We sell hall furniture and want to add a console table with a cupboard behind two sliding barn doors, and two drawers. It will stand against a wall in family homes, with lamps on top and shoes or a floor-cleaning robot below.

1. Volume: 400 a year, in batches.
2. Size, handles included: at most 1,550 mm wide and 480 mm deep. Top surface 700 to 900 mm above the floor, with at least 280 mm clear underneath.
3. The top carries 100 kg spread evenly.
4. The cupboard takes our storage basket, 450 wide x 300 deep x 260 mm high, filled to 12 kg, straight in from the front.
5. Each drawer holds 4 kg and comes out at least 180 mm.
6. A door moves with a push of 10 N or less. It stays on its track when lifted by hand, and bears a 150 N downward pull on its handle.
7. The table must not fall on a 27 kg child who hangs on an open drawer.
8. It survives being pushed across a hard floor fully loaded.
9. Rooms run from 35 to 60% relative humidity over the year. Nothing may split or jam.
10. At most 40 kg, so that two people can carry it. The carton is at most 1,550 x 500 x 600 mm inside. The buyer finishes the job with hand tools in 30 minutes.
11. Real wood grain shows on the outside, in a pale finish with black fittings.
12. Factory cost: at most €180, packing excluded.

The maker is a small furniture works with a modest metal shop. There is no money for moulds or press tools, and two people do the assembly.

## Design

**What the table has to stand up to**

The full load is 100 kg on top, 12 kg in the basket, 8 kg in the drawers and about 35 kg of table: 155 kg, or 1,520 N. That is 380 N a foot. Pushed across a floor with friction of 0.3, each foot sees about 115 N sideways. The other hard cases are a 150 N pull on a door handle and a 27 kg child, 265 N, on an open drawer.

**Where the open doors go**

The basket needs a 450 mm opening. Two doors that pass each other inside a 596 mm middle bay would leave only half of it, 298 mm, so the doors must part sideways. Each is 312 mm wide and travels 260 mm, which opens 520 mm between them.

The doors then need parking room beside the cupboard. That width would otherwise be wasted, so each end bay, 298 mm wide, holds a drawer. Drawers above the cupboard would add their own height and another rail to the case. The price of this layout is that a drawer opens only while its door is shut.

A parked door passes 4 mm in front of the drawer, so the drawer can't have a knob. It has a finger notch, 108 x 33 mm, and its box stops 19 mm below the notch to leave room for the fingers.

**Legs that come off**

The table is 800 mm high and the carton 600, so the legs are removable. The case with its top is 475 mm high; the legs lie under it and add 52.

A square leg bolted beneath the case would have perhaps 35 mm between bolts. The sideways load at the foot makes about 40 Nm, which is over 1,100 N a bolt. An L-shaped leg that wraps the case corner lets the bolts sit 368 mm apart, and the same moment puts about 110 N on the upper one. Each leg has wings 52 mm wide and 15 thick. At the lower bolt hole, 40 Nm over a section modulus of about 6,200 mm³ gives 6.4 MPa, which is low for spruce. Front feet set 50 mm forward, as the child on a drawer demands, add 380 N x 50 mm = 19 Nm. That makes 59 Nm, 9.5 MPa and about 160 N on the upper bolt, still low. Each front foot is a spruce wedge, 30 mm wide and 240 high, glued to its leg with the grain upright, and has a second glide at its toe. A sideways push there twists the leg by 115 N x 48 mm = 5.5 Nm, 0.8 MPa in shear, and pulls at the glue with about 0.2 MPa. Twelve identical M6 bolts need one 4 mm key.

**A frame that carries the top**

Spruce posts and rails make the frame, with 12 mm plywood ends and floor, 15 mm dividers and a 6 mm back. Spruce shows real grain, weighs little and costs less than a hardwood, which the €180 aim calls for. The rear is the weaker side: two 19 x 51 mm rails share about 600 N. For each, 300 N x 1,272 mm / 8 gives 48 Nm and 5.8 MPa at midspan, and 6.4 MPa at the dowel holes under the dividers.

**Doors on a flat bar**

The track is a 22.2 x 3 mm steel bar, held 15 mm off the upper rail by spacers so that the wheels' rear flanges can pass. The longest gap between screws is 301 mm. A 150 N load there gives 150 x 301 / 4 = 11.3 Nm and about 46 MPa, well within S235.

Grooved brass wheels, 28 mm across, turn on steel pins behind the hanger straps. Their flanges reach 3.5 mm down the bar. An M3 screw in each strap passes under the bar with about 0.8 mm of play, so a lifted door can't jump off. With these screws out, it lifts 4.5 mm and comes away.

A channel along the ledge would guide the doors' feet, but it would collect dirt in front of the drawers. Instead one nylon fin a door stands in a groove in the door's foot. It sits 286 mm from the centre, where the door covers it both shut and open. Long pin heads on the inner hangers strike rubber rings at both ends of the travel; the short heads on the outer ones pass by.

**Drawers and the child**

Wooden runners can swell and stick, so the drawers run on bought ball slides. Partial-extension slides open 210 mm, enough for the brief. Full-extension ones cost more and would put a child some 90 mm further out.

Even so, I estimate that on feet right under its legs the free-standing table would tip when the child's 265 N acts about 30 mm or more in front of an open drawer, as a hanging body does. Two webbing straps therefore run from the upper rear rail to the wall. A buyer may leave them off, so the front feet also reach 50 mm forward of the legs, which lets the child's weight act 50 + 345 x 50 / 265 = 115 mm further out before the table tips. The limit is then about 30 + 115 = 145 mm in front of the drawer, or some 28 x 210 / 265 = 22 mm less when the other drawer, about 28 N, is open too. A child leaning back may still pass it, so it has to be tested unstrapped, with the top bare and both drawers open. The feet cost depth and load the legs harder; the brief leaves them another 22 mm if the test fails.

**Room for the wood to move**

Spruce swells about 0.25% across the grain for each point of moisture. Between 35 and 60% humidity its moisture changes by about four points, so the wood is machined at the middle of that range and moves two points each way. Two points widen the 420 mm top by 2 mm. It is screwed through round holes on the centre line and slots front and rear, so it can grow both ways. Each drawer face is three separate planks with 0.75 mm between them; a plank grows about 0.5 mm. The door panels are plywood, held in grooves.

**Making 400 a year without moulds**

- Most spruce pieces are moulded or planed to one section, crosscut and bored in jigs, so grooves run right through.
- Plywood is sawn, then routed where a joint needs it; inside corners are rounded to the cutter.
- Hangers are laser cut from sheet and the track is sawn from stock bar.
- Knobs, wheels, pins, spacers and stop bushes are turned from bar. Cast or moulded ones would need tools that this volume can't repay.
- Slides, door guides, straps, glides, inserts, dowels and screws are bought.

**Order of assembly**

The front frame is dowelled up first. The floor, dividers and rear rails join it, and the two ends close the case. The top is screwed on from below through the open rear, and then the back goes on. Wall straps, door guides and drawers follow, then stops, spacers and track. The doors hook over the track and their M3 screws lock them on. The front feet are glued to their legs at the works, in a jig that keeps the soles level. The buyer bolts on the legs and screws the straps' free ends to the wall.

**Check against the brief**

- Volume: suits batch work with jigs.
- Size: met. 1,400 mm wide, 458 deep over the front feet, 800 high, 325 clear below.
- Top load: to be tested; the rail stresses are low.
- Basket: met for size, with 520 x 345 x 304 mm clear. The 12 kg is to be tested.
- Drawers: travel met, 210 mm. The 4 kg load is to be tested; the slides are rated for 20 kg.
- Doors: staying on when lifted is met, with 0.8 mm of lift against 3.5 mm flanges. The 10 N push and 150 N pull are to be tested.
- Child on a drawer: to be tested, with the straps on a sound wall and without them. Unstrapped, on feet right under its legs, the table would fail. The child also exceeds the slides' rating and may bend them. A drawer needn't bear a child unharmed, but it mustn't drop: if it does in these tests, the slides must be stronger.
- Pushing when loaded: to be tested.
- Humidity: to be tested.
- Mass: met, 35.4 kg.
- Carton: met, 527 mm high before padding. The front legs, 52 + 50 = 102 mm across the foot, lie on their sides; all four legs then take 308 mm of the width.
- Buyer's 30 minutes: to be tested.
- Appearance: met. What is in view is whitewashed spruce and plywood with black fittings. The wheels are chemically blackened, as bare brass would break the brief.
- Cost: not costed. Materials, bought parts and labour have yet to be priced against the €180, and must be before release. Spruce, partial-extension slides and the lack of special tooling serve it.

Two weak spots remain. A door slammed at more than about 1 m/s, by estimate, beds its hanger screws into the wood. Softer rings or a third screw in each hanger must cure that before the table is sold. The slides accept only 20 to 21 mm between drawer box and bay, so that gap must be checked at assembly.

**A child can still pull this table over**

With the straps left off, a child whose weight acts more than about 145 mm in front of an open drawer, or 123 mm with both open, may still tip it. The table must pass the unstrapped test before release; if it fails, the front feet must reach further forward.

design.py (build123d, millimetres) builds the pieces and their assembly, and ends with product, the parts list, where each made piece names the folder of its shop programs. Its other words: bodies: what moves as one, the first standing still; joins: how the copies of a body hold; joints: a tree, each at 0 in the pose drawn; flexible: thin and springy; stops: copies that meet at the end of a range; couples: gears, screws, belts and cables; order: each copy with the way it comes from, and how far; show: about six seconds of the product at work; carries: the load of its use; yearly: how many are made in a year; spec: the ratings, loads, sizes and flows of such a product. Part 1 of 2:

FILE: design.py
"""Console table with two sliding barn doors and two drawers."""
from math import asin, atan2, cos, degrees, hypot, radians, tan

from build123d import *


# Top and legs
WIDTH, DEPTH, HEIGHT = 1400, 420, 800
TOP_T, OVERHANG, EASE, TOP_CORNER = 30, 12, 2, 3
BOARD_W = DEPTH / 3  # the top is three joined boards
BOARD_DOWEL_X = (-560, 0, 560)
LEG_W, LEG_T, FOOT_W, TAPER_H, TOE_R = 52, 15, 40, 120, 5
LEG_X, LEG_Y = WIDTH / 2 - OVERHANG, DEPTH / 2 - OVERHANG
GLIDE_D, GLIDE_H, GLIDE_INSET = 15, 4, 10
GLIDE_SCREW, GLIDE_SCREW_L = 3, 18
FRONT_FOOT_W, FRONT_FOOT_H, FRONT_FOOT_TOP, REACH = 30, 240, 8, 50  # wedges on the front legs bring the tipping edge forward
BOLT_D, BOLT_INSET, BOLT_HOLE, WASHER_T = 6, 32, 7, 1.6  # ISO 7380 M6 bolts on ISO 7093 washers
BOLT_PAIR_H, BOLT_SINGLE_H = (26, 394), 127  # above the case's underside
INSERT_D, INSERT_L, INSERT_SOCKET, INSERT_PILOT, INSERT_DEPTH = 10, 15, 4, 8, 17  # M6 insert nut and its hole

# Joints
FIT, SAW_ROOM = 0.2, 1  # room for glue; room for a sawn length that drops in between other pieces
DOWEL_D, DOWEL_L, DIVIDER_DOWEL_L, DOWEL_HOLE = 8, 30, 40, 8.1
TONGUE = 6  # thickness of tongues, stub tenons, door panels and back
GROOVE = TONGUE + FIT
PILOT = {3: 2, 3.5: 2.3, 4: 2.6}  # by wood screw size
CLEAR = {3: 3.2, 3.5: 3.8, 4: 4.3}

# Case
CASE_Z, CASE_TOP = 325, HEIGHT - TOP_T
CASE_H, CASE_X, CASE_Y = CASE_TOP - CASE_Z, LEG_X - LEG_T, LEG_Y - LEG_T
POST = LEG_W - LEG_T
INNER_X, INNER_Y = CASE_X - POST, CASE_Y - POST
FRAME_T, UPPER_H, LOWER_H, LEDGE = 22, 78, 63, 27
FACE_Y = -INNER_Y - FRAME_T  # face of the upper rail, stiles and drawers
FRAME_Y = FACE_Y + FRAME_T / 2
SILL_Z, LINTEL_Z = CASE_Z + LOWER_H, CASE_TOP - UPPER_H
STILE_W, STILE_X, STILE_H = 40, 318, LINTEL_Z - SILL_Z
STILE_DOWEL_X = (-10, 10)
RAIL_DOWEL_INSET = 15
END_T, END_TONGUE_L, DIVIDER_T = 12, 8, 15
END_X = CASE_X - END_T  # inner face of an end panel
BAY_X = STILE_X + STILE_W / 2  # stile and divider lie flush on the drawer's side
DIVIDER_X = BAY_X - DIVIDER_T / 2
END_BRACE_W, END_BRACE_T = 45, 12
FLOOR_T, FLOOR_SEAT, FLOOR_LIP, DADO = 12, 8, 12, 5
FLOOR_Z = SILL_Z - FLOOR_T
BACK_Y = CASE_Y - TONGUE  # inner face of the back
REAR_T = 19
REAR_H, REAR_Y = FLOOR_Z - CASE_Z, BACK_Y - REAR_T / 2  # rear rails
REAR_Z = (CASE_Z, CASE_TOP - REAR_H)
BACK_SCREW_X = (-590, -200, 200, 590)
TETHER_X, TETHER_L, TETHER_W, TETHER_T, TETHER_EYE = 400, 150, 20, 2, 5  # anti-tip straps from the upper rear rail to the wall
NOTCH_R, NOTCH_ROOM = 3.5, 1.2  # routed corners that clear posts and rails
DIVIDER_H = CASE_TOP - SILL_Z + DADO
CLEAT_W, CLEAT_H, CLEAT_SCREW_Y = 26, 18, (-70, 70)
CLEAT_WALL_X = (BAY_X - DIVIDER_T, END_X)
CLEAT_X = [s * (x - CLEAT_W / 2) for s in (-1, 1) for x in CLEAT_WALL_X]
TOP_SCREW_Y, SLOT_L, SLOT_W, TOP_WASHER_T = 110, 10, 4.6, 1  # slots and washers let the top swell

# Track and hangers
TRACK_H, TRACK_T, TRACK_Z, SPACER_L = 22.225, 3, 727, 15  # 7/8 inch flat bar
TRACK_L, TRACK_Y = 2 * INNER_X - 4, FACE_Y - SPACER_L - TRACK_T / 2
END_SCREW_X, END_SCREW_PITCH = 548, 28
STOP_X = 301  # track screws and buffers behind the outer hangers
STOPS_X = (-STOP_X, 0, STOP_X)
TRACK_SCREW_X = sorted([*STOPS_X, *[s * (END_SCREW_X + i * END_SCREW_PITCH) for s in (-1, 1) for i in range(3)]])
SPACER_FOOT_D, SPACER_FOOT_L, SPACER_D = 20, 2.5, 16  # the broad foot takes the doors' leverage
SPACER_NOSE_D, SPACER_NOSE_L = 10, 4  # the wheels' rear flanges pass over the nose
BUFFER_D, BUFFER_BORE, BUFFER_L, BUFFER_Z = 27, 15.2, 7.5, 751  # door stop, stretched 5% on its bush
BUSH_D, BUSH_FLANGE_D, BUSH_L = 16, 20, 9  # the flange keeps the rubber on
WHEEL_D, TREAD_D, WHEEL_W, TREAD_W, HUB_D, WHEEL_BORE = 28, 21, 8, 4, 14, 10
AXLE_D, AXLE_THREAD, END_PLAY = WHEEL_BORE - 0.08, 5, 0.25  # tapped for an ISO 7380 M5 screw
AXLE_HEAD_AF, AXLE_HEAD_T = 14.287, 2  # 9/16 inch hexagon, held while the screw is tightened
STOP_HEAD_T = 10.5  # the meeting hangers' long axle heads strike the buffers with a flat; the short ones pass them
AXLE_Z = TRACK_Z + (TRACK_H + TREAD_D) / 2
STRAP_W, STRAP_T, STRAP_RISE, STRAP_HOLE = 26, 3.04, 9, 5.5
SHOULDER_DROP, NECK_DROP, NECK_W, SPEAR_DROP, TIP_DROP = 54, 91, 11, 105, 140  # below the axle
STRAP_SCREW_DROP = (75, 106)
KEEPER_THREAD, KEEPER_DROP = 3, 35  # the top screw, ISO 7380 M3, reaches under the track and keeps the wheel from jumping off

# Doors
DOOR_W, DOOR_H, DOOR_T, DOOR_FRAME, RECESS = 312, 321, 18, 40, 8
DOOR_FLOAT, DOOR_ROOM, DOOR_LIFT = 2, 4, 4.5  # over the ledge, before the drawers, to unhook a door
DOOR_GAP = BUFFER_D + AXLE_HEAD_AF - DOOR_FRAME  # between the shut doors
DOOR_X, DOOR_Y, DOOR_Z = (DOOR_W + DOOR_GAP) / 2, FACE_Y - DOOR_ROOM - DOOR_T, SILL_Z + DOOR_FLOAT + DOOR_H / 2
FIELD_W, FIELD_H = DOOR_W - 2 * DOOR_FRAME, DOOR_H - 2 * DOOR_FRAME
DOOR_STILE_X = (DOOR_W - DOOR_FRAME) / 2
TENON_L = 10
GUIDE_X, GUIDE_L, GUIDE_W, GUIDE_T, GUIDE_SCREW_X = 286, 46, 14, 2.5, (-17, 17)  # door guide, let into the ledge
FIN_L, FIN_T, FIN_H, GUIDE_GROOVE, GUIDE_DEPTH = 26, 4, 6, 5, 6  # its fin, and the groove in the middle of the door's foot
GUIDE_WALLS, GUIDE_Y = ((DOOR_T - GUIDE_GROOVE) / 2, (DOOR_T + GUIDE_GROOVE) / 2), DOOR_Y + DOOR_T / 2
DOOR_TRAVEL = STOP_X - BUFFER_D - AXLE_HEAD_AF
WHEEL_OFFSET = TRACK_Y - DOOR_Y  # from the strap to the middle of the tread
KNOB_D, KNOB_H, DOME_R, RIM_R, COVE_R, UNDERCUT = 27, 26, 18, 6, 5, 75
KNOB_THREAD, KNOB_TAP_L, KNOB_DRILL, KNOB_DRILL_L = 4, 14, 3.3, 18  # for an ISO 10642 M4 screw

# Drawers
DRAWER_GAP, PLANKS, PLANK_T, PLANK_GAP, VEE_DEPTH = 2, 3, 15, 0.75, 1.5  # each plank swells by itself into the gaps
DRAWER_X, BAY_W = (INNER_X + BAY_X) / 2, INNER_X - BAY_X
PLANK_L, PLANK_H = BAY_W - 2 * DRAWER_GAP, (STILE_H - 2 * DRAWER_GAP + PLANK_GAP) / PLANKS - PLANK_GAP
PLANK_Z = [DRAWER_GAP + i * (PLANK_H + PLANK_GAP) for i in range(PLANKS)]
PLANK_SCREW_X, PLANK_SCREW_H = (-100, 0, 100), 34
PULL_W, PULL_H, PULL_R = 108, 33, 17
SLIDE_L, SLIDE_H, SLIDE_T, DRAWER_TRAVEL = 300, 35, 10.25, 210  # two-rail ball slide 35 x 300, as fitted: it takes a gap of 10 to 10.5
SLIDE_STEEL, SLIDE_INNER_H, SLIDE_BALL, SLIDE_HOLE, SLIDE_STOP = 1.2, 26.6, 4, 4.3, 3
CASE_RAIL_T, DRAWER_RAIL_T, BALL_AT, OUT_STOP_H = 9.2, 6.8, 5.8, 5.5  # across the slide
CATCH_L, CATCH_ROOT, CATCH_T = 32, 10, 0.8
CASE_RAIL_HOLES, DRAWER_RAIL_HOLES = (37, 165, 261), (35, 150, 265)  # from the slide's front end
SLIDE_Y, SLIDE_Z = PLANK_T + 2, 170  # behind the drawer's face, above the sill
BEARER_T, BEARER_H = END_X - INNER_X, 36  # packs the outer slide out to the posts
BOX_W, BOX_L, BOX_Z = BAY_W - 2 * SLIDE_T, 299, (10, 250)  # the box ends below the fingers in the notch
SIDE_T, BOX_END_T, REBATE_LIP = 12, 9, 5
BOTTOM_T, BOTTOM_H, BOTTOM_GROOVE = 4, 20, 4

UP, DOWN, FRONT, REAR, LEFT, RIGHT = (0, 0, 1), (0, 0, -1), (0, -1, 0), (0, 1, 0), (-1, 0, 0), (1, 0, 0)
ON, UNDER = (Align.CENTER, Align.CENTER, Align.MIN), (Align.CENTER, Align.CENTER, Align.MAX)
CUT = Mode.SUBTRACT


def at(point, facing):
    """A place on a face, with z pointing out of the face."""
    return Plane(point, z_dir=facing).location


def block(xs, ys, zs, mode=Mode.ADD):
    """A box between two values on each axis."""
    with Locations(tuple(sum(v) / 2 for v in (xs, ys, zs))):
        Box(*[abs(b - a) for a, b in (xs, ys, zs)], mode=mode)


def both(size):
    return -size / 2, size / 2


def holes(points, facing, d, depth=None, sink=None):
    with Locations(*[at(p, facing) for p in points]):
        if sink:
            CounterSinkHole(d / 2, sink / 2, depth, counter_sink_angle=90)
        else:
            Hole(d / 2, depth)


def dowel_holes(points, facing, length=DOWEL_L):
    holes(points, facing, DOWEL_HOLE, length / 2 + 1)


def rail_dowels(height):
    """Heights of the two dowels in a rail's end."""
    return RAIL_DOWEL_INSET, height - RAIL_DOWEL_INSET


def rail_end_holes(height):
    for s in (-1, 1):
        dowel_holes([(s * INNER_X, 0, z) for z in rail_dowels(height)], (s, 0, 0))


# ---- Top and legs

def make_top_edge_board():
    with BuildPart() as board:
        Box(WIDTH, BOARD_W, TOP_T, align=ON)
        fillet(board.edges().filter_by(Axis.Z).group_by(Axis.Y)[0], TOP_CORNER)
        fillet([e for e in board.edges().filter_by(Plane.XY) if e.center().Y < BOARD_W / 4], EASE)
        dowel_holes([(x, BOARD_W / 2, TOP_T / 2) for x in BOARD_DOWEL_X], REAR)
        holes([(x, BOARD_W - TOP_SCREW_Y, 0) for x in CLEAT_X], DOWN, PILOT[4], 23)
    return board.part


def make_top_middle_board():
    with BuildPart() as board:
        Box(WIDTH, BOARD_W, TOP_T, align=ON)
        fillet(board.edges().filter_by(Axis.Y), EASE)
        for s in (-1, 1):
            dowel_holes([(x, s * BOARD_W / 2, TOP_T / 2) for x in BOARD_DOWEL_X], (0, s, 0))
        holes([(x, 0, 0) for x in CLEAT_X], DOWN, PILOT[4], 23)
    return board.part


def make_right_leg():
    """L-section; origin on the outer corner, level with the case's underside."""
    foot = GLIDE_H - CASE_Z
    with BuildPart() as leg:
        with BuildSketch(Plane.XY.offset(foot)) as section:
            Polygon((0, 0), (0, LEG_W), (-LEG_T, LEG_W), (-LEG_T, LEG_T), (-LEG_W, LEG_T), (-LEG_W, 0), align=None)
            fillet([section.vertices().sort_by_distance(p)[0] for p in ((0, 0), (0, LEG_W), (-LEG_W, 0))], EASE)
        extrude(amount=CASE_H - foot)
        for wing, s in ((Plane.XZ, -1), (Plane.YZ, 1)):
            with BuildSketch(wing):
                with BuildLine():
                    FilletPolyline((0, foot), (s * FOOT_W, foot), (s * LEG_W, foot + TAPER_H), radius=TOE_R)
                    Polyline((s * LEG_W, foot + TAPER_H), (s * LEG_W, foot - 1), (0, foot - 1), (0, foot))
                make_face()
            extrude(amount=LEG_T, both=True, mode=CUT)
        holes([(-BOLT_INSET, 0, z) for z in BOLT_PAIR_H], FRONT, BOLT_HOLE)
        holes([(0, BOLT_INSET, BOLT_SINGLE_H)], RIGHT, BOLT_HOLE)
        holes([(-GLIDE_INSET, GLIDE_INSET, foot)], DOWN, PILOT[GLIDE_SCREW], GLIDE_SCREW_L + 1)
    return leg.part


def make_left_leg():
    return make_right_leg().mirror(Plane.YZ)


def make_front_foot():
    """Wedge glued to a front leg, grain upright; origin at the middle of its lower rear edge."""
    with BuildPart() as foot:
        with BuildSketch(Plane.YZ):
            Polygon((0, 0), (0, FRONT_FOOT_H), (-FRONT_FOOT_TOP, FRONT_FOOT_H), (-REACH, 0), align=None)
        extrude(amount=FRONT_FOOT_W / 2, both=True)
        fillet(foot.edges().group_by(Axis.Z)[1].sort_by(Axis.Y)[:2], EASE)
        holes([(0, GLIDE_INSET - REACH, 0)], DOWN, PILOT[GLIDE_SCREW], GLIDE_SCREW_L + 1)
    return foot.part


# ---- Case

INSERT_AT = BOLT_INSET - LEG_T
TONGUE_X = (-END_T, GROOVE - END_T)
FRONT_DOWEL_Z = [z0 + z for z0, h in ((CASE_Z, LOWER_H), (LINTEL_Z, UPPER_H)) for z in rail_dowels(h)]
REAR_DOWEL_Z = [z0 + z for z0 in REAR_Z for z in rail_dowels(REAR_H)]
STILE_DOWELS_X = [s * STILE_X + x for s in (-1, 1) for x in STILE_DOWEL_X]


def make_front_right_post():
    """Corner post that takes the leg's inserts; origin at the foot of its outer corner."""
    with BuildPart() as post:
        block((-POST, 0), (0, POST), (0, CASE_H))
        block(TONGUE_X, (POST - END_TONGUE_L, POST), (0, CASE_H), CUT)
        holes([(-INSERT_AT, 0, z) for z in BOLT_PAIR_H], FRONT, INSERT_PILOT, INSERT_DEPTH)
        holes([(0, INSERT_AT, BOLT_SINGLE_H)], RIGHT, INSERT_PILOT, INSERT_DEPTH)
        dowel_holes([(-POST, CASE_Y + FRAME_Y, z - CASE_Z) for z in FRONT_DOWEL_Z], LEFT)
    return post.part


def make_front_left_post():
    return make_front_right_post().mirror(Plane.YZ)


def make_rear_right_post():
    with BuildPart() as post:
        block((-POST, 0), (-POST, 0), (0, CASE_H))
        block(TONGUE_X, (-POST, END_TONGUE_L - POST), (0, CASE_H), CUT)
        holes([(0, -INSERT_AT, z) for z in BOLT_PAIR_H], RIGHT, INSERT_PILOT, INSERT_DEPTH)
        holes([(-INSERT_AT, 0, BOLT_SINGLE_H)], REAR, INSERT_PILOT, INSERT_DEPTH)
        dowel_holes([(-POST, REAR_Y - CASE_Y, z - CASE_Z) for z in REAR_DOWEL_Z], LEFT)
    return post.part


def make_rear_left_post():
    return make_rear_right_post().mirror(Plane.YZ)


def make_upper_rail():
    with BuildPart() as rail:
        Box(2 * INNER_X, FRAME_T, UPPER_H, align=ON)
        rail_end_holes(UPPER_H)
        dowel_holes([(x, 0, 0) for x in STILE_DOWELS_X], DOWN)
        holes([(x, -FRAME_T / 2, TRACK_Z - LINTEL_Z) for x in TRACK_SCREW_X], FRONT, PILOT[4], 18)
        holes([(x, -FRAME_T / 2, BUFFER_Z - LINTEL_Z) for x in STOPS_X], FRONT, PILOT[4], 18)
    return rail.part


def make_lower_rail():
    """Stands forward as a ledge under the doors; the floor lies on a lip behind it."""
    seat = LOWER_H - FLOOR_T
    with BuildPart() as rail:
        block(both(2 * INNER_X), (-FRAME_T / 2 - LEDGE, FRAME_T / 2), (0, LOWER_H))
        fillet(rail.edges().filter_by(Axis.X).group_by(Axis.Y)[0], EASE)
        block(both(2 * INNER_X), (0, FRAME_T / 2 + FLOOR_SEAT), (seat - FLOOR_LIP, seat))
        rail_end_holes(LOWER_H)
        dowel_holes([(x, 0, LOWER_H) for x in STILE_DOWELS_X], UP)
        with BuildSketch(Plane.XY.offset(LOWER_H)):
            with Locations(*[(x, GUIDE_Y - FRAME_Y) for x in both(2 * GUIDE_X)]):
                SlotOverall(GUIDE_L + FIT, GUIDE_W + FIT)
        extrude(amount=-GUIDE_T, mode=CUT)
        holes([(x + dx, GUIDE_Y - FRAME_Y, LOWER_H - GUIDE_T) for x in both(2 * GUIDE_X) for dx in GUIDE_SCREW_X], UP, PILOT[3], 15)
    return rail.part


def rear_rail(seat, facing):
    """seat: height of the edge that is dowelled to the dividers."""
    with BuildPart() as rail:
        Box(2 * INNER_X, REAR_T, REAR_H, align=ON)
        rail_end_holes(REAR_H)
        dowel_holes([(x, 0, seat) for x in both(2 * DIVIDER_X)], facing, DIVIDER_DOWEL_L)
        holes([(x, REAR_T / 2, REAR_H / 2) for x in BACK_SCREW_X], REAR, PILOT[3.5], 15)
    return rail.part


def make_lower_rear_rail():
    return rear_rail(REAR_H, UP)


def make_upper_rear_rail():
    with BuildPart() as rail:
        add(rear_rail(0, DOWN))
        holes([(x, REAR_T / 2, REAR_H / 2) for x in both(2 * TETHER_X)], REAR, PILOT[4], 16)
    return rail.part


def make_case_stile():
    with BuildPart() as stile:
        Box(STILE_W, FRAME_T, STILE_H, align=ON)
        dowel_holes([(x, 0, 0) for x in STILE_DOWEL_X], DOWN)
        dowel_holes([(x, 0, STILE_H) for x in STILE_DOWEL_X], UP)
    return stile.part


def make_end_panel():
    """Origin on the inner face; a tongue on each upright edge enters a post."""
    with BuildPart() as panel:
        block((0, END_T), both(2 * INNER_Y), (0, CASE_H))
        block((0, TONGUE), both(2 * (INNER_Y + END_TONGUE_L) - SAW_ROOM), (0, CASE_H))
        holes([(0, y, z) for y in CLEAT_SCREW_Y for z in (CASE_H - CLEAT_H / 2, LOWER_H + SLIDE_Z)], LEFT, PILOT[3.5], END_T - 3)
    return panel.part


def brace_slope(span, rise, width):
    """Slope of a brace whose two edges run into opposite corners of a field."""
    return degrees(atan2(rise - SAW_ROOM, span - SAW_ROOM) - asin(width / hypot(span - SAW_ROOM, rise - SAW_ROOM)))


def brace_length(span, slope):
    return (span - SAW_ROOM) / cos(radians(slope))


def brace(span, slope, width, thickness):
    x, y = brace_length(span, slope) / 2, width / 2
    skew = y * tan(radians(slope))
    with BuildPart() as strip:
        with BuildSketch():
            Polygon((-x - skew, -y), (x - skew, -y), (x + skew, y), (-x + skew, y), align=None)
        extrude(amount=thickness / 2, both=True)
    return strip.part


END_SLOPE = brace_slope(2 * INNER_Y, CASE_H, END_BRACE_W)
DOOR_SLOPE = brace_slope(FIELD_W, FIELD_H, DOOR_FRAME)


def make_end_brace():
    return brace(2 * INNER_Y, END_SLOPE, END_BRACE_W, END_BRACE_T)


def make_floor():
    with BuildPart() as floor:
        block(both(2 * END_X - SAW_ROOM), (-INNER_Y, BACK_Y - SAW_ROOM), (0, FLOOR_T))
        with BuildSketch():
            with Locations(*[(x, CASE_Y) for x in both(2 * CASE_X)]):
                RectangleRounded(2 * (POST + NOTCH_ROOM), 2 * (POST + NOTCH_ROOM), NOTCH_R)
        extrude(amount=FLOOR_T, mode=CUT)
        with Locations(*[(x, 0, FLOOR_T) for x in both(2 * DIVIDER_X)]):
            Box(DIVIDER_T + FIT, DEPTH, DADO, align=UNDER, mode=CUT)
        dowel_holes([(x, REAR_Y, 0) for x in both(2 * DIVIDER_X)], DOWN)
    return floor.part


CASE_RAIL_Y = [FACE_Y + SLIDE_Y + y for y in CASE_RAIL_HOLES]


def make_divider():  # the upper rear rail sits in its notch
    wall, seat = BACK_Y - REAR_T, DIVIDER_H - REAR_H
    with BuildPart() as divider:
        block(both(DIVIDER_T), (-INNER_Y, BACK_Y - SAW_ROOM), (0, DIVIDER_H))
        block(both(DIVIDER_T), (wall, BACK_Y), (seat, DIVIDER_H), CUT)
        holes([(DIVIDER_T / 2, wall, seat + NOTCH_R)], RIGHT, 2 * NOTCH_R)  # clears the rail's corner
        dowel_holes([(0, REAR_Y, seat)], UP, DIVIDER_DOWEL_L)
        dowel_holes([(0, REAR_Y, 0)], DOWN, DIVIDER_DOWEL_L)  # this dowel passes through the floor
        holes([(DIVIDER_T / 2, y, DIVIDER_H - CLEAT_H / 2) for y in CLEAT_SCREW_Y], RIGHT, PILOT[3.5])
        holes([(DIVIDER_T / 2, y, DADO + SLIDE_Z) for y in CASE_RAIL_Y], RIGHT, PILOT[4])
    return divider.part


def make_slide_bearer():
    with BuildPart() as bearer:
        block((0, BEARER_T), both(2 * INNER_Y - SAW_ROOM), both(BEARER_H))
        holes([(0, y, 0) for y in CLEAT_SCREW_Y], LEFT, CLEAR[3.5], sink=7)
        holes([(0, y, 0) for y in CASE_RAIL_Y], LEFT, PILOT[4], 13)
    return bearer.part

def make_back():
    with BuildPart() as back:
        block(both(2 * INNER_X - SAW_ROOM), (0, TONGUE), (0, CASE_H))
        holes([(x, TONGUE, z - CASE_Z + REAR_H / 2) for x in BACK_SCREW_X for z in REAR_Z], REAR, CLEAR[3.5], sink=7)
        holes([(x, TONGUE, CASE_H - REAR_H / 2) for x in both(2 * TETHER_X)], REAR, CLEAR[4])
    return back.part


def make_cleat():
    with BuildPart() as cleat:
        Box(CLEAT_W, 2 * INNER_Y - SAW_ROOM, CLEAT_H, align=UNDER)
        with BuildSketch():
            with Locations((0, -TOP_SCREW_Y), (0, TOP_SCREW_Y)):
                SlotOverall(SLOT_L, SLOT_W, rotation=90)
        extrude(amount=-CLEAT_H, mode=CUT)
        holes([(0, 0, 0)], UP, CLEAR[4])
        holes([(-CLEAT_W / 2, y, -CLEAT_H / 2) for y in CLEAT_SCREW_Y], LEFT, CLEAR[3.5], sink=7)
    return cleat.part


# ---- Doors: origins on the front face

def door_stile(inward, meeting):
    """inward is +1 where the panel lies to the stile's right."""
    edge, top = inward * DOOR_FRAME / 2, DOOR_H / 2
    with BuildPart() as stile:
        block(both(DOOR_FRAME), (0, DOOR_T), both(DOOR_H))
        block((edge, edge - inward * TENON_L), (RECESS, RECESS + GROOVE), both(DOOR_H), CUT)
        block(both(DOOR_FRAME), GUIDE_WALLS, (-top, GUIDE_DEPTH - top), CUT)
        holes([(0, 0, AXLE_Z - DOOR_Z - drop) for drop in STRAP_SCREW_DROP], FRONT, PILOT[3.5], 14)
        if meeting:
            holes([(0, DOOR_T, 0)], REAR, CLEAR[4], sink=9)
    return stile.part


def make_right_meeting_stile():
    return door_stile(1, meeting=True)


def make_left_meeting_stile():
    return door_stile(-1, meeting=True)

def make_right_outer_stile():
    return door_stile(-1, meeting=False)


def make_left_outer_stile():
    return door_stile(1, meeting=False)


def door_rail(guided):
    """Stub tenons at the ends and the panel's groove on top; guided adds the guide's groove below."""
    length, top = FIELD_W + 2 * TENON_L - SAW_ROOM, DOOR_FRAME / 2
    with BuildPart() as rail:
        block(both(FIELD_W), (0, DOOR_T), both(DOOR_FRAME))
        block(both(length), (RECESS, RECESS + TONGUE), both(DOOR_FRAME))
        block(both(length), (RECESS, RECESS + GROOVE), (top - TENON_L, top), CUT)
        if guided:
            block(both(length), GUIDE_WALLS, (-top, GUIDE_DEPTH - top), CUT)
    return rail.part


def make_door_top_rail():
    return door_rail(guided=False)


def make_door_bottom_rail():
    return door_rail(guided=True)


def make_door_panel():
    lap = 2 * TENON_L - 1.6
    with BuildPart() as panel:
        block(both(FIELD_W + lap), (RECESS, RECESS + TONGUE), both(FIELD_H + lap))
    return panel.part


def make_door_brace():
    return brace(FIELD_W, DOOR_SLOPE, DOOR_FRAME, RECESS)


def knob_curves():
    """Dome, rim and cove, from the crown to the foot."""
    dome = degrees(asin((KNOB_D / 2 - RIM_R) / (DOME_R - RIM_R)))
    with BuildLine() as curves:
        a = JernArc((0, KNOB_H), (1, 0), DOME_R, -dome)
        b = JernArc(a @ 1, a % 1, RIM_R, dome - 90 - UNDERCUT)
        c = JernArc(b @ 1, b % 1, COVE_R, 2 * UNDERCUT)
    return a, b, c


def make_knob():
    curves = knob_curves()
    foot = curves[-1] @ 1
    with BuildPart() as knob:
        with BuildSketch(Plane.XZ):
            with BuildLine():
                add(curves)
                Polyline(foot, (foot.X, 0), (0, 0), (0, KNOB_H))
            make_face()
        revolve(axis=Axis.Z)
        holes([(0, 0, 0)], DOWN, KNOB_THREAD, KNOB_TAP_L)
        holes([(0, 0, 0)], DOWN, KNOB_DRILL, KNOB_DRILL_L)
    return knob.part


# ---- Track and hangers: z points to the front

def make_track():
    with BuildPart() as track:
        Box(TRACK_L, TRACK_H, TRACK_T)
        holes([(x, 0, TRACK_T / 2) for x in TRACK_SCREW_X], UP, CLEAR[4], sink=8)
    return track.part


SPACER_STEPS = ((SPACER_NOSE_D, SPACER_L), (SPACER_D, SPACER_L - SPACER_NOSE_L), (SPACER_FOOT_D, SPACER_FOOT_L))


def make_spacer():
    with BuildPart() as spacer:
        for d, height in SPACER_STEPS:
            Cylinder(d / 2, height, align=ON)
        Hole(CLEAR[4] / 2)
    return spacer.part


BUSH_STEPS = ((BUSH_D, BUSH_L), (BUSH_FLANGE_D, BUSH_L - BUFFER_L))


def make_buffer_bush():  # z points to the rail
    with BuildPart() as bush:
        for d, height in BUSH_STEPS:
            Cylinder(d / 2, height, align=ON)
        holes([(0, 0, 0)], DOWN, CLEAR[4], sink=8)
    return bush.part


def make_buffer():
    with BuildPart() as buffer:
        Cylinder(BUFFER_D / 2, BUFFER_L, align=ON)
        Hole(BUFFER_BORE / 2)
    return buffer.part


def strap_outline():
    half = [(STRAP_W / 2, STRAP_RISE, 1.5), (STRAP_W / 2, -SHOULDER_DROP, 30), (NECK_W / 2, -NECK_DROP, 14), (STRAP_W / 2 + 1, -SPEAR_DROP, 5)]
    corners = [(-x, y, r) for x, y, r in half] + [(0, -TIP_DROP, 1)] + half[::-1]
    with BuildSketch() as outline:
        Polygon(*[(x, y) for x, y, r in corners], align=None)
        for x, y, r in corners:
            fillet(outline.vertices().sort_by_distance((x, y))[0], r)
    return outline.face()


def make_hanger():
    with BuildPart() as strap:
        extrude(strap_outline(), amount=STRAP_T, dir=UP)
        holes([(0, 0, STRAP_T)], UP, STRAP_HOLE)
        holes([(0, -KEEPER_DROP, STRAP_T)], UP, KEEPER_THREAD)
        holes([(0, -drop, STRAP_T) for drop in STRAP_SCREW_DROP], UP, CLEAR[3.5], sink=7)
    return strap.part


def make_wheel():
    with BuildPart() as wheel:
        Cylinder(WHEEL_D / 2, WHEEL_W)
        Cylinder(WHEEL_D / 2, TREAD_W, mode=CUT)
        Cylinder(TREAD_D / 2, TREAD_W)
        Cylinder(HUB_D / 2, WHEEL_OFFSET - END_PLAY, align=ON)
        Hole(WHEEL_BORE / 2)
    return wheel.part


AXLE_L = WHEEL_OFFSET + WHEEL_W / 2 + END_PLAY


def axle(head):
    """Headed pin, screwed to the strap."""
    with BuildPart() as pin:
        Cylinder(AXLE_D / 2, AXLE_L, align=UNDER)
        with BuildSketch(Plane.XY.offset(-AXLE_L)):
            RegularPolygon(AXLE_HEAD_AF / 2, 6, major_radius=False)
        extrude(amount=-head)
        Hole(AXLE_THREAD / 2)
    return pin.part


def make_axle():
    return axle(AXLE_HEAD_T)


def make_stop_axle():
    return axle(STOP_HEAD_T)


# ---- Drawers: y from the drawer's face, z from the sill

BOTTOM_Z = (BOTTOM_H, BOTTOM_H + BOTTOM_T + FIT)
SIDE_X = BOX_W / 2 - SIDE_T  # inner face of a side
BOX_Y = (PLANK_T, PLANK_T + BOX_L)
SIDE_Y = (BOX_Y[0] + REBATE_LIP, BOX_Y[1] - REBATE_LIP)
PLANK_SCREWS = [(x, BOX_Y[0] + BOX_END_T, z + PLANK_SCREW_H) for z in PLANK_Z for x in PLANK_SCREW_X]


def plank(notched):
    """One of the three boards of a drawer's face; origin on its lower edge."""
    with BuildPart() as board:
        block(both(PLANK_L), (0, PLANK_T), (0, PLANK_H))
        if notched:
            with BuildSketch(Plane.XZ):
                with Locations((0, PLANK_H)):
                    RectangleRounded(PULL_W, 2 * PULL_H, PULL_R)
            extrude(amount=-PLANK_T, mode=CUT)
            fillet([e for e in board.edges().filter_by(Plane.XZ) if abs(e.center().X) < PULL_W and 0 < e.center().Z < PLANK_H - 1], EASE)
        with BuildSketch(Plane.YZ):  # the bevels of two planks make a V
            with Locations((0, 0), (0, PLANK_H)):
                RegularPolygon(VEE_DEPTH, 4)
        extrude(amount=PLANK_L / 2, both=True, mode=CUT)
        holes([(x, PLANK_T, PLANK_SCREW_H) for x in PLANK_SCREW_X], REAR, PILOT[3.5], PLANK_T - 3)
    return board.part


def make_drawer_plank():
    return plank(notched=False)


def make_notched_plank():
    return plank(notched=True)


def box_end(outer, inner, zs):
    """Front or back of the box between two values of y, rebated for the sides."""
    lip = min(SIDE_Y, key=lambda y: abs(y - outer))
    block(both(BOX_W), (outer, lip), zs)
    block(both(2 * SIDE_X), (lip, inner), zs)


def make_drawer_box_front():  # carries the planks
    inner = BOX_Y[0] + BOX_END_T
    with BuildPart() as front:
        box_end(BOX_Y[0], inner, BOX_Z)
        block(both(BOX_W), (inner - BOTTOM_GROOVE, inner), BOTTOM_Z, CUT)
        holes(PLANK_SCREWS, REAR, CLEAR[3.5], sink=7)
    return front.part


def make_drawer_back():  # stands on the bottom
    with BuildPart() as back:
        box_end(BOX_Y[1], BOX_Y[1] - BOX_END_T, (BOTTOM_H + BOTTOM_T, BOX_Z[1]))
    return back.part


def make_right_drawer_side():
    with BuildPart() as side:
        block((0, SIDE_T), SIDE_Y, BOX_Z)
        block((0, BOTTOM_GROOVE), SIDE_Y, BOTTOM_Z, CUT)
        holes([(SIDE_T, SLIDE_Y + y, SLIDE_Z) for y in DRAWER_RAIL_HOLES], RIGHT, PILOT[4], SIDE_T - 3)
    return side.part


def make_left_drawer_side():
    return make_right_drawer_side().mirror(Plane.YZ)


def make_drawer_bottom():
    with BuildPart() as bottom:
        block(both(2 * (SIDE_X + BOTTOM_GROOVE) - SAW_ROOM), (BOX_Y[0] + BOX_END_T - BOTTOM_GROOVE, BOX_Y[1] - 2), (0, BOTTOM_T))
    return bottom.part


# ---- Bought parts

def make_countersunk_screw(d, length, head, point):
    with BuildPart() as screw:
        with BuildSketch(Plane.XZ):
            Polygon((0, 0), (0, -length), (d / 2 - point / 2.4, -length), (d / 2, point - length), (d / 2, (d - head) / 2), (head / 2, 0), align=None)
        revolve(axis=Axis.Z)
        for angle in (0, 90):  # cross recess
            Box(head / 2, d / 5, d / 2, rotation=(0, 0, angle), mode=CUT)
    return screw.part


def make_wood_screw(d, length):
    return make_countersunk_screw(d, length, 2 * d, 1.1 * d)


def make_pan_screw(d, length, head=2.8):
    with BuildPart() as screw:
        Cylinder(0.95 * d, head, align=ON)
        fillet(screw.edges().sort_by(Axis.Z)[-1], 0.4 * d)
        Cylinder(d / 2, length - d, align=UNDER)
        with Locations((0, 0, -length)):
            Cone(d / 10, d / 2, d, align=ON)
    return screw.part


def make_button_screw(d, length, head, height, key):
    with BuildPart() as screw:
        with BuildSketch(Plane.XZ):
            with BuildLine():
                Polyline((0.4 * d, height), (0, height), (0, -length), (d / 2, -length), (d / 2, 0), (head / 2, 0), (head / 2, 0.4))
                RadiusArc((0.4 * d, height), (head / 2, 0.4), d)
            make_face()
        revolve(axis=Axis.Z)
        with BuildSketch(Plane.XY.offset(height)):
            RegularPolygon(key / 2, 6, major_radius=False)
        extrude(amount=-0.6 * height, mode=CUT)
    return screw.part


def make_ring(d, bore, length):
    with BuildPart() as ring:
        Cylinder(d / 2, length, align=ON)
        Hole(bore / 2)
    return ring.part


BALL_ROWS = [Location((0, y, BALL_AT), (0, -90, 0)) for y in both((SLIDE_H + SLIDE_INNER_H) / 2 - SLIDE_STEEL)]


def slide_rail(height, web, lip, length, screws, ball_play):
    """A channel that runs back along -x, with a ball track in each flange."""
    with BuildPart() as rail:
        block((-length, 0), both(height), (web, lip))
        fillet(rail.edges().filter_by(Axis.X).group_by(Axis.Z)[0 if web < lip else -1], SLIDE_STEEL)
        block((-length, 0), both(height - 2 * SLIDE_STEEL), (web + (SLIDE_STEEL if web < lip else -SLIDE_STEEL), lip), CUT)
        with Locations(*BALL_ROWS):
            Cylinder(SLIDE_BALL / 2 + ball_play, length, align=ON, mode=CUT)
        holes([(-x, 0, SLIDE_T) for x in screws], UP, SLIDE_HOLE)
    return rail.part


def make_case_rail():
    with BuildPart() as rail:
        add(slide_rail(SLIDE_H, 0, CASE_RAIL_T, SLIDE_L, CASE_RAIL_HOLES, 0))
        with Locations(*BALL_ROWS):
            Cylinder(SLIDE_BALL / 2, SLIDE_L / 4, align=ON)  # the rows of balls
        block((-SLIDE_L, SLIDE_STOP - SLIDE_L), both(SLIDE_H / 3), (0, CASE_RAIL_T))  # the stop at the back
        block((-SLIDE_STOP, 0), both(SLIDE_H / 3), (0, OUT_STOP_H))  # the out-stop
    return rail.part


def make_drawer_rail():
    return slide_rail(SLIDE_INNER_H, SLIDE_T, SLIDE_T - DRAWER_RAIL_T, SLIDE_L - SLIDE_STOP, DRAWER_RAIL_HOLES, 0.05)


def make_slide_catch():  # the drawer rail's spring tongue: it rides in over the out-stop, then butts against it
    tip, root = -SLIDE_STOP - DRAWER_TRAVEL, SLIDE_T - SLIDE_STEEL - CATCH_T
    lower = [(tip, OUT_STOP_H - CATCH_T), (tip - CATCH_L, root), (tip - CATCH_L - CATCH_ROOT, root)]
    with BuildPart() as catch:
        with BuildSketch(Plane.XZ):
            Polygon(*lower, *[(x, z + CATCH_T) for x, z in lower[::-1]], align=None)
        extrude(amount=SLIDE_H / 6, both=True)
    return catch.part


def make_door_guide():
    with BuildPart() as guide:
        for length, width, height in ((GUIDE_L, GUIDE_W, -GUIDE_T), (FIN_L, FIN_T, FIN_H)):
            with BuildSketch():
                SlotOverall(length, width)
            extrude(amount=height)
        holes([(x, 0, 0) for x in GUIDE_SCREW_X], UP, CLEAR[3], sink=6)
    return guide.part


def make_wall_strap():  # hangs down the back until the buyer screws its lower eye to a wall stud
    with BuildPart() as strap:
        block(both(TETHER_W), (0, TETHER_T), (TETHER_W / 2 - TETHER_L, TETHER_W / 2))
        holes([(0, TETHER_T, z) for z in (0, TETHER_W - TETHER_L)], REAR, TETHER_EYE)
    return strap.part


def make_dowel(length):
    with BuildPart() as dowel:
        Cylinder(DOWEL_D / 2, length)
        chamfer(dowel.edges().filter_by(GeomType.CIRCLE), 1)
    return dowel.part


def make_insert():
    with BuildPart() as insert:
        Cylinder(INSERT_D / 2, INSERT_L, align=UNDER)
        Hole(BOLT_D / 2)
        with BuildSketch():
            RegularPolygon(BOLT_D / 2 + 0.1, 6, major_radius=False)
        extrude(amount=-INSERT_SOCKET, mode=CUT)
    return insert.part


def make_glide():
    with BuildPart() as glide:
        Cylinder(GLIDE_D / 2, GLIDE_H, align=ON)
        fillet(glide.edges().sort_by(Axis.Z)[-1], 1.5)
        Cylinder(GLIDE_SCREW / 2, GLIDE_SCREW_L, align=UNDER)
    return glide.part


# ---- Places, left before right

SIDES = (-1, 1)
FACING, TURNED = Rot(90, 0, 0), Rot(0, 0, 180)
HANDS = (TURNED, Location())
CORNERS = [(s, e) for s in SIDES for e in SIDES]
LEGS = [Location((s * LEG_X, e * LEG_Y, CASE_Z), (0, 0, 45 * s * (e + 1))) for s, e in CORNERS]
FRONT_FEET = [Pos(s * (LEG_X - EASE - FRONT_FOOT_W / 2), -LEG_Y, GLIDE_H) for s in SIDES]
GLIDES = [*[leg * at((-s * GLIDE_INSET, GLIDE_INSET, GLIDE_H - CASE_Z), DOWN) for leg, (s, e) in zip(LEGS, CORNERS)],
          *[foot * at((0, GLIDE_INSET - REACH, 0), DOWN) for foot in FRONT_FEET]]
POSTS = [Pos(s * CASE_X, e * CASE_Y, CASE_Z) for s, e in CORNERS]
BOLTS = [leg * place for leg, (s, e) in zip(LEGS, CORNERS)
         for place in [*[at((-s * BOLT_INSET, 0, z), FRONT) for z in BOLT_PAIR_H], at((0, BOLT_INSET, BOLT_SINGLE_H), (s, 0, 0))]]
CLEATS = [hand * Pos(x - CLEAT_W / 2, 0, CASE_TOP) for hand in HANDS for x in CLEAT_WALL_X]
TOP_SCREWS = [cleat * at((0, y, -CLEAT_H), DOWN) for cleat in CLEATS for y in (-TOP_SCREW_Y, 0, TOP_SCREW_Y)]
DOORS = [Pos(s * DOOR_X, DOOR_Y, DOOR_Z) for s in SIDES]
HANGERS = [door * Pos(s * DOOR_STILE_X, 0, AXLE_Z - DOOR_Z) * FACING for door in DOORS for s in SIDES]
KNOBS = [door * Pos(-s * DOOR_STILE_X, 0, 0) * FACING for door, s in zip(DOORS, SIDES)]
DRAWERS = [Pos(s * DRAWER_X, FACE_Y, SILL_Z) for s in SIDES]
SLIDES = [drawer * Plane((s * BAY_W / 2, SLIDE_Y, SLIDE_Z), x_dir=FRONT, z_dir=(-s, 0, 0)).location for drawer in DRAWERS for s in SIDES]
BEARERS = [Pos(s * INNER_X, 0, SILL_Z + SLIDE_Z) * Rot(0, 90 - 90 * s, 0) for s in SIDES]
GUIDES = [Pos(s * GUIDE_X, GUIDE_Y, SILL_Z) for s in SIDES]
BUFFERS = [at((x, FACE_Y, BUFFER_Z), FRONT) for x in STOPS_X]
TETHERS = [Pos(s * TETHER_X, CASE_Y, CASE_TOP - REAR_H / 2) for s in SIDES]

if __name__ == "__main__":
    def copies(piece, places):
        return [place * piece for place in places]

    dowel = make_dowel(DOWEL_L)
    assembly = Compound(children=[
        *copies(make_top_edge_board(), [hand * Pos(0, BOARD_W, CASE_TOP) * TURNED for hand in HANDS]),  # Top edge board
        Pos(0, 0, CASE_TOP) * make_top_middle_board(),  # Top middle board-1
        *copies(dowel, [at((x, y, CASE_TOP + TOP_T / 2), REAR) for y in both(BOARD_W) for x in BOARD_DOWEL_X]),  # Top dowel
        *copies(dowel, [Pos(x, FRAME_Y, z) for z in (SILL_Z, LINTEL_Z) for x in STILE_DOWELS_X]),  # Stile dowel
        *copies(dowel, [at((s * INNER_X, FRAME_Y, z), RIGHT) for s in SIDES for z in FRONT_DOWEL_Z]),  # Front dowel
        *copies(dowel, [at((s * INNER_X, REAR_Y, z), RIGHT) for s in SIDES for z in REAR_DOWEL_Z]),  # Rear dowel
        *copies(make_left_leg(), LEGS[:2]),  # Left leg
        *copies(make_right_leg(), LEGS[2:]),  # Right leg
        *copies(make_front_foot(), FRONT_FEET),  # Front foot
        *copies(make_glide(), GLIDES),  # Glide
        *copies(make_insert(), [p * Pos(0, 0, -LEG_T) for p in BOLTS]),  # Insert
        *copies(make_ring(18, 6.4, WASHER_T), BOLTS),  # Leg washer

        *copies(make_button_screw(BOLT_D, 30, 10.5, 3.3, 4), [p * Pos(0, 0, WASHER_T) for p in BOLTS]),  # Leg bolt
        POSTS[0] * make_front_left_post(),  # Front left post-1
        POSTS[1] * make_rear_left_post(),  # Rear left post-1
        POSTS[2] * make_front_right_post(),  # Front right post-1
        POSTS[3] * make_rear_right_post(),  # Rear right post-1
        Pos(0, FRAME_Y, LINTEL_Z) * make_upper_rail(),  # Upper rail-1
        Pos(0, FRAME_Y, CASE_Z) * make_lower_rail(),  # Lower rail-1
        Pos(0, REAR_Y, REAR_Z[0]) * make_lower_rear_rail(),  # Lower rear rail-1
        Pos(0, REAR_Y, REAR_Z[1]) * make_upper_rear_rail(),  # Upper rear rail-1
        *copies(make_dowel(DIVIDER_DOWEL_L), [Pos(s * DIVIDER_X, REAR_Y, z) for z in ((FLOOR_Z + SILL_Z - DADO) / 2, REAR_Z[1]) for s in SIDES]),  # Divider dowel
        *copies(make_case_stile(), [Pos(s * STILE_X, FRAME_Y, SILL_Z) for s in SIDES]),  # Case stile
        *copies(make_end_panel(), [hand * Pos(END_X, 0, CASE_Z) for hand in HANDS]),  # End panel

        *copies(make_end_brace(), [Pos(s * (CASE_X + END_BRACE_T / 2), 0, CASE_Z + CASE_H / 2) * Plane.YZ.location * Rot(0, 0, END_SLOPE) for s in SIDES]),  # End brace
        Pos(0, 0, FLOOR_Z) * make_floor(),  # Floor-1
        *copies(make_divider(), [Pos(s * DIVIDER_X, 0, SILL_Z - DADO) for s in SIDES]),  # Divider
        Pos(0, BACK_Y, CASE_Z) * make_back(),  # Back-1
        *copies(make_wood_screw(3.5, 20), [at((x, CASE_Y, z + REAR_H / 2), REAR) for z in REAR_Z for x in BACK_SCREW_X]),  # Back screw
        *copies(make_cleat(), CLEATS),  # Cleat
        *copies(make_wood_screw(3.5, 35), [p * at((-CLEAT_W / 2, y, -CLEAT_H / 2), LEFT) for p in CLEATS for y in CLEAT_SCREW_Y]),  # Cleat screw
        *copies(make_ring(12, 4.3, TOP_WASHER_T), TOP_SCREWS),  # Top washer
        *copies(make_pan_screw(4, 40), [p * Pos(0, 0, TOP_WASHER_T) for p in TOP_SCREWS]),  # Top screw
        *copies(make_wall_strap(), TETHERS),  # Wall strap
        *copies(make_ring(12, 4.3, TOP_WASHER_T), [p * at((0, TETHER_T, 0), REAR) for p in TETHERS]),  # Strap washer
        *copies(make_pan_screw(4, 25), [p * at((0, TETHER_T + TOP_WASHER_T, 0), REAR) for p in TETHERS]),  # Strap screw
        *copies(make_slide_bearer(), BEARERS),  # Slide bearer
        *copies(make_wood_screw(3.5, 35), [p * at((0, y, 0), LEFT) for p in BEARERS for y in CLEAT_SCREW_Y]),  # Bearer screw
        *copies(make_case_rail(), SLIDES),  # Case rail
        *copies(make_pan_screw(4, 12, 1.8), [p * Pos(-x, 0, SLIDE_STEEL) for p in SLIDES for x in CASE_RAIL_HOLES]),  # Case rail screw
        Pos(0, TRACK_Y, TRACK_Z) * FACING * make_track(),  # Track-1
        *copies(make_spacer(), [at((x, FACE_Y, TRACK_Z), FRONT) for x in TRACK_SCREW_X]),  # Spacer
        *copies(make_buffer(), BUFFERS),  # Buffer
        *copies(make_buffer_bush(), [p * at((0, 0, BUSH_L), DOWN) for p in BUFFERS]),  # Buffer bush
        *copies(make_wood_screw(4, 25), [p * Pos(0, 0, BUSH_L) for p in BUFFERS]),  # Buffer screw
        *copies(make_wood_screw(4, 35), [at((x, TRACK_Y - TRACK_T / 2, TRACK_Z), FRONT) for x in TRACK_SCREW_X]),  # Track screw
        *copies(make_door_guide(), GUIDES),  # Door guide
        *copies(make_wood_screw(3, 16), [p * Pos(x, 0, 0) for p in GUIDES for x in GUIDE_SCREW_X]),  # Guide screw
        DOORS[0] * Pos(-DOOR_STILE_X, 0, 0) * make_left_outer_stile(),  # Left outer stile-1
        DOORS[0] * Pos(DOOR_STILE_X, 0, 0) * make_left_meeting_stile(),  # Left meeting stile-1
        DOORS[1] * Pos(-DOOR_STILE_X, 0, 0) * make_right_meeting_stile(),  # Right meeting stile-1
        DOORS[1] * Pos(DOOR_STILE_X, 0, 0) * make_right_outer_stile(),  # Right outer stile-1
        *copies(make_door_top_rail(), [p * Rot(0, 180, 0) * Pos(0, 0, (DOOR_FRAME - DOOR_H) / 2) for p in DOORS]),  # Door top rail
        *copies(make_door_bottom_rail(), [p * Pos(0, 0, (DOOR_FRAME - DOOR_H) / 2) for p in DOORS]),  # Door bottom rail
        *copies(make_door_panel(), DOORS),  # Door panel
        *copies(make_door_brace(), [p * Pos(0, RECESS / 2, 0) * hand * FACING * Rot(0, 0, DOOR_SLOPE) for p, hand in zip(DOORS, HANDS)]),  # Door brace
        *copies(make_knob(), KNOBS),  # Knob
        *copies(make_countersunk_screw(KNOB_THREAD, 30, 8.96, 0.4), [p * at((0, 0, -DOOR_T), DOWN) for p in KNOBS]),  # Knob screw
        *copies(make_hanger(), HANGERS),  # Hanger
        *copies(make_wood_screw(3.5, 16), [p * Pos(0, -drop, STRAP_T) for p in HANGERS for drop in STRAP_SCREW_DROP]),  # Hanger screw
        *copies(make_button_screw(KEEPER_THREAD, 12, 5.7, 1.65, 2), [p * Pos(0, -KEEPER_DROP, STRAP_T) for p in HANGERS]),  # Anti-jump screw
        *copies(make_axle(), HANGERS[::3]),  # Axle
        *copies(make_stop_axle(), [p * Rot(0, 0, 30) for p in HANGERS[1:3]]),  # Stop axle
        *copies(make_button_screw(AXLE_THREAD, 12, 9.5, 2.75, 3), [p * Pos(0, 0, STRAP_T) for p in HANGERS]),  # Axle screw
        *copies(make_wheel(), [p * Pos(0, 0, -WHEEL_OFFSET) for p in HANGERS]),  # Wheel
        *copies(make_drawer_plank(), [p * Pos(0, 0, z) for p in DRAWERS for z in PLANK_Z[:-1]]),  # Drawer plank
        *copies(make_notched_plank(), [p * Pos(0, 0, PLANK_Z[-1]) for p in DRAWERS]),  # Notched plank
        *copies(make_wood_screw(3.5, 20), [p * at(point, REAR) for p in DRAWERS for point in PLANK_SCREWS]),  # Plank screw
        *copies(make_drawer_box_front(), DRAWERS),  # Drawer box front
        *copies(make_left_drawer_side(), [p * Pos(-SIDE_X, 0, 0) for p in DRAWERS]),  # Left drawer side
        *copies(make_right_drawer_side(), [p * Pos(SIDE_X, 0, 0) for p in DRAWERS]),  # Right drawer side
        *copies(make_drawer_back(), DRAWERS),  # Drawer back
        *copies(make_drawer_bottom(), [p * Pos(0, 0, BOTTOM_H) for p in DRAWERS]),  # Drawer bottom
        *copies(make_drawer_rail(), SLIDES),  # Drawer rail
        *copies(make_slide_catch(), SLIDES),  # Slide catch
        *copies(make_pan_screw(4, 10, 1.8), [p * at((-x, 0, SLIDE_T - SLIDE_STEEL), DOWN) for p in SLIDES for x in DRAWER_RAIL_HOLES]),  # Drawer rail screw
    ])


def n(piece, *numbers):
    """Names of a piece's copies."""
    return [f"{piece}-{i}" for i in numbers]


def run(piece, first, count):
    return n(piece, *range(first, first + count))


def share(piece, side, count):
    """The copies of a piece on side 1 (left) or 2 (right)."""
    return run(piece, (side - 1) * count + 1, count)


def put(names, way=UP, travel=40):
    return {"put": [names] if isinstance(names, str) else names, "from": way, "travel": travel}


def slide_half(k, way, rail, *with_it):
    """Steps that screw on one rail of slide k."""
    return [put([f"{piece}-{k}" for piece in (rail, *with_it)], way), put(share(f"{rail} screw", k, 3), way)]


def glue(piece, *others):
    return [[piece, other, "glue"] for other in others]


def made(material, finish, *names):
    return {name: {"folder": name.lower().replace(" ", "_"), "material": material, "finish": finish} for name in names}


def wood_thread(d, length, pitch):
    return [{"male": True, "d": d, "pitch": -pitch, "from": [0, 0, 0], "to": [0, 0, -length]}]


def pan_screw(d, length, pitch):
    return {"bought": f"pan-head wood screw {d} x {length}", "material": "mild steel", "finish": "zinc steel", "threads": wood_thread(d, length, pitch)}


WHITEWASH, BLACK = "#bfb3ab paint", "black paint"  # a wash and clear coat, put on after gluing up; powder coat
SLIDE = {"bought": "partial-extension ball slide 35 x 300, opens 210, 20 kg", "material": "zinc steel", "finish": "zinc steel"}
WASHER = {"bought": "large or penny washer ISO7093 M4, 12 x 1, zinc steel", "material": "mild steel", "finish": "zinc steel", "grams": 0.8}
joins = [
    *glue("Top middle board-1", *n("Top edge board", 1, 2), *run("Top dowel", 1, 6)),
    *glue("Lower rail-1", *run("Stile dowel", 1, 4), *n("Front dowel", 1, 2, 5, 6), "Floor-1"),
    *glue("Upper rail-1", *run("Stile dowel", 5, 4), *n("Front dowel", 3, 4, 7, 8)),
    *glue("Lower rear rail-1", *n("Rear dowel", 1, 2, 5, 6), *n("Divider dowel", 1, 2), "Floor-1"),
    *glue("Upper rear rail-1", *n("Rear dowel", 3, 4, 7, 8), *n("Divider dowel", 3, 4)),
    *[[f"Buffer-{i}", f"Buffer bush-{i}", "press"] for i in (1, 2, 3)],
]
bodies, joints, stops, couples = {"case": []}, [], [], []
ends, top_screws, doors, drawers, legs = [], [], [], [], []  # steps of assembly
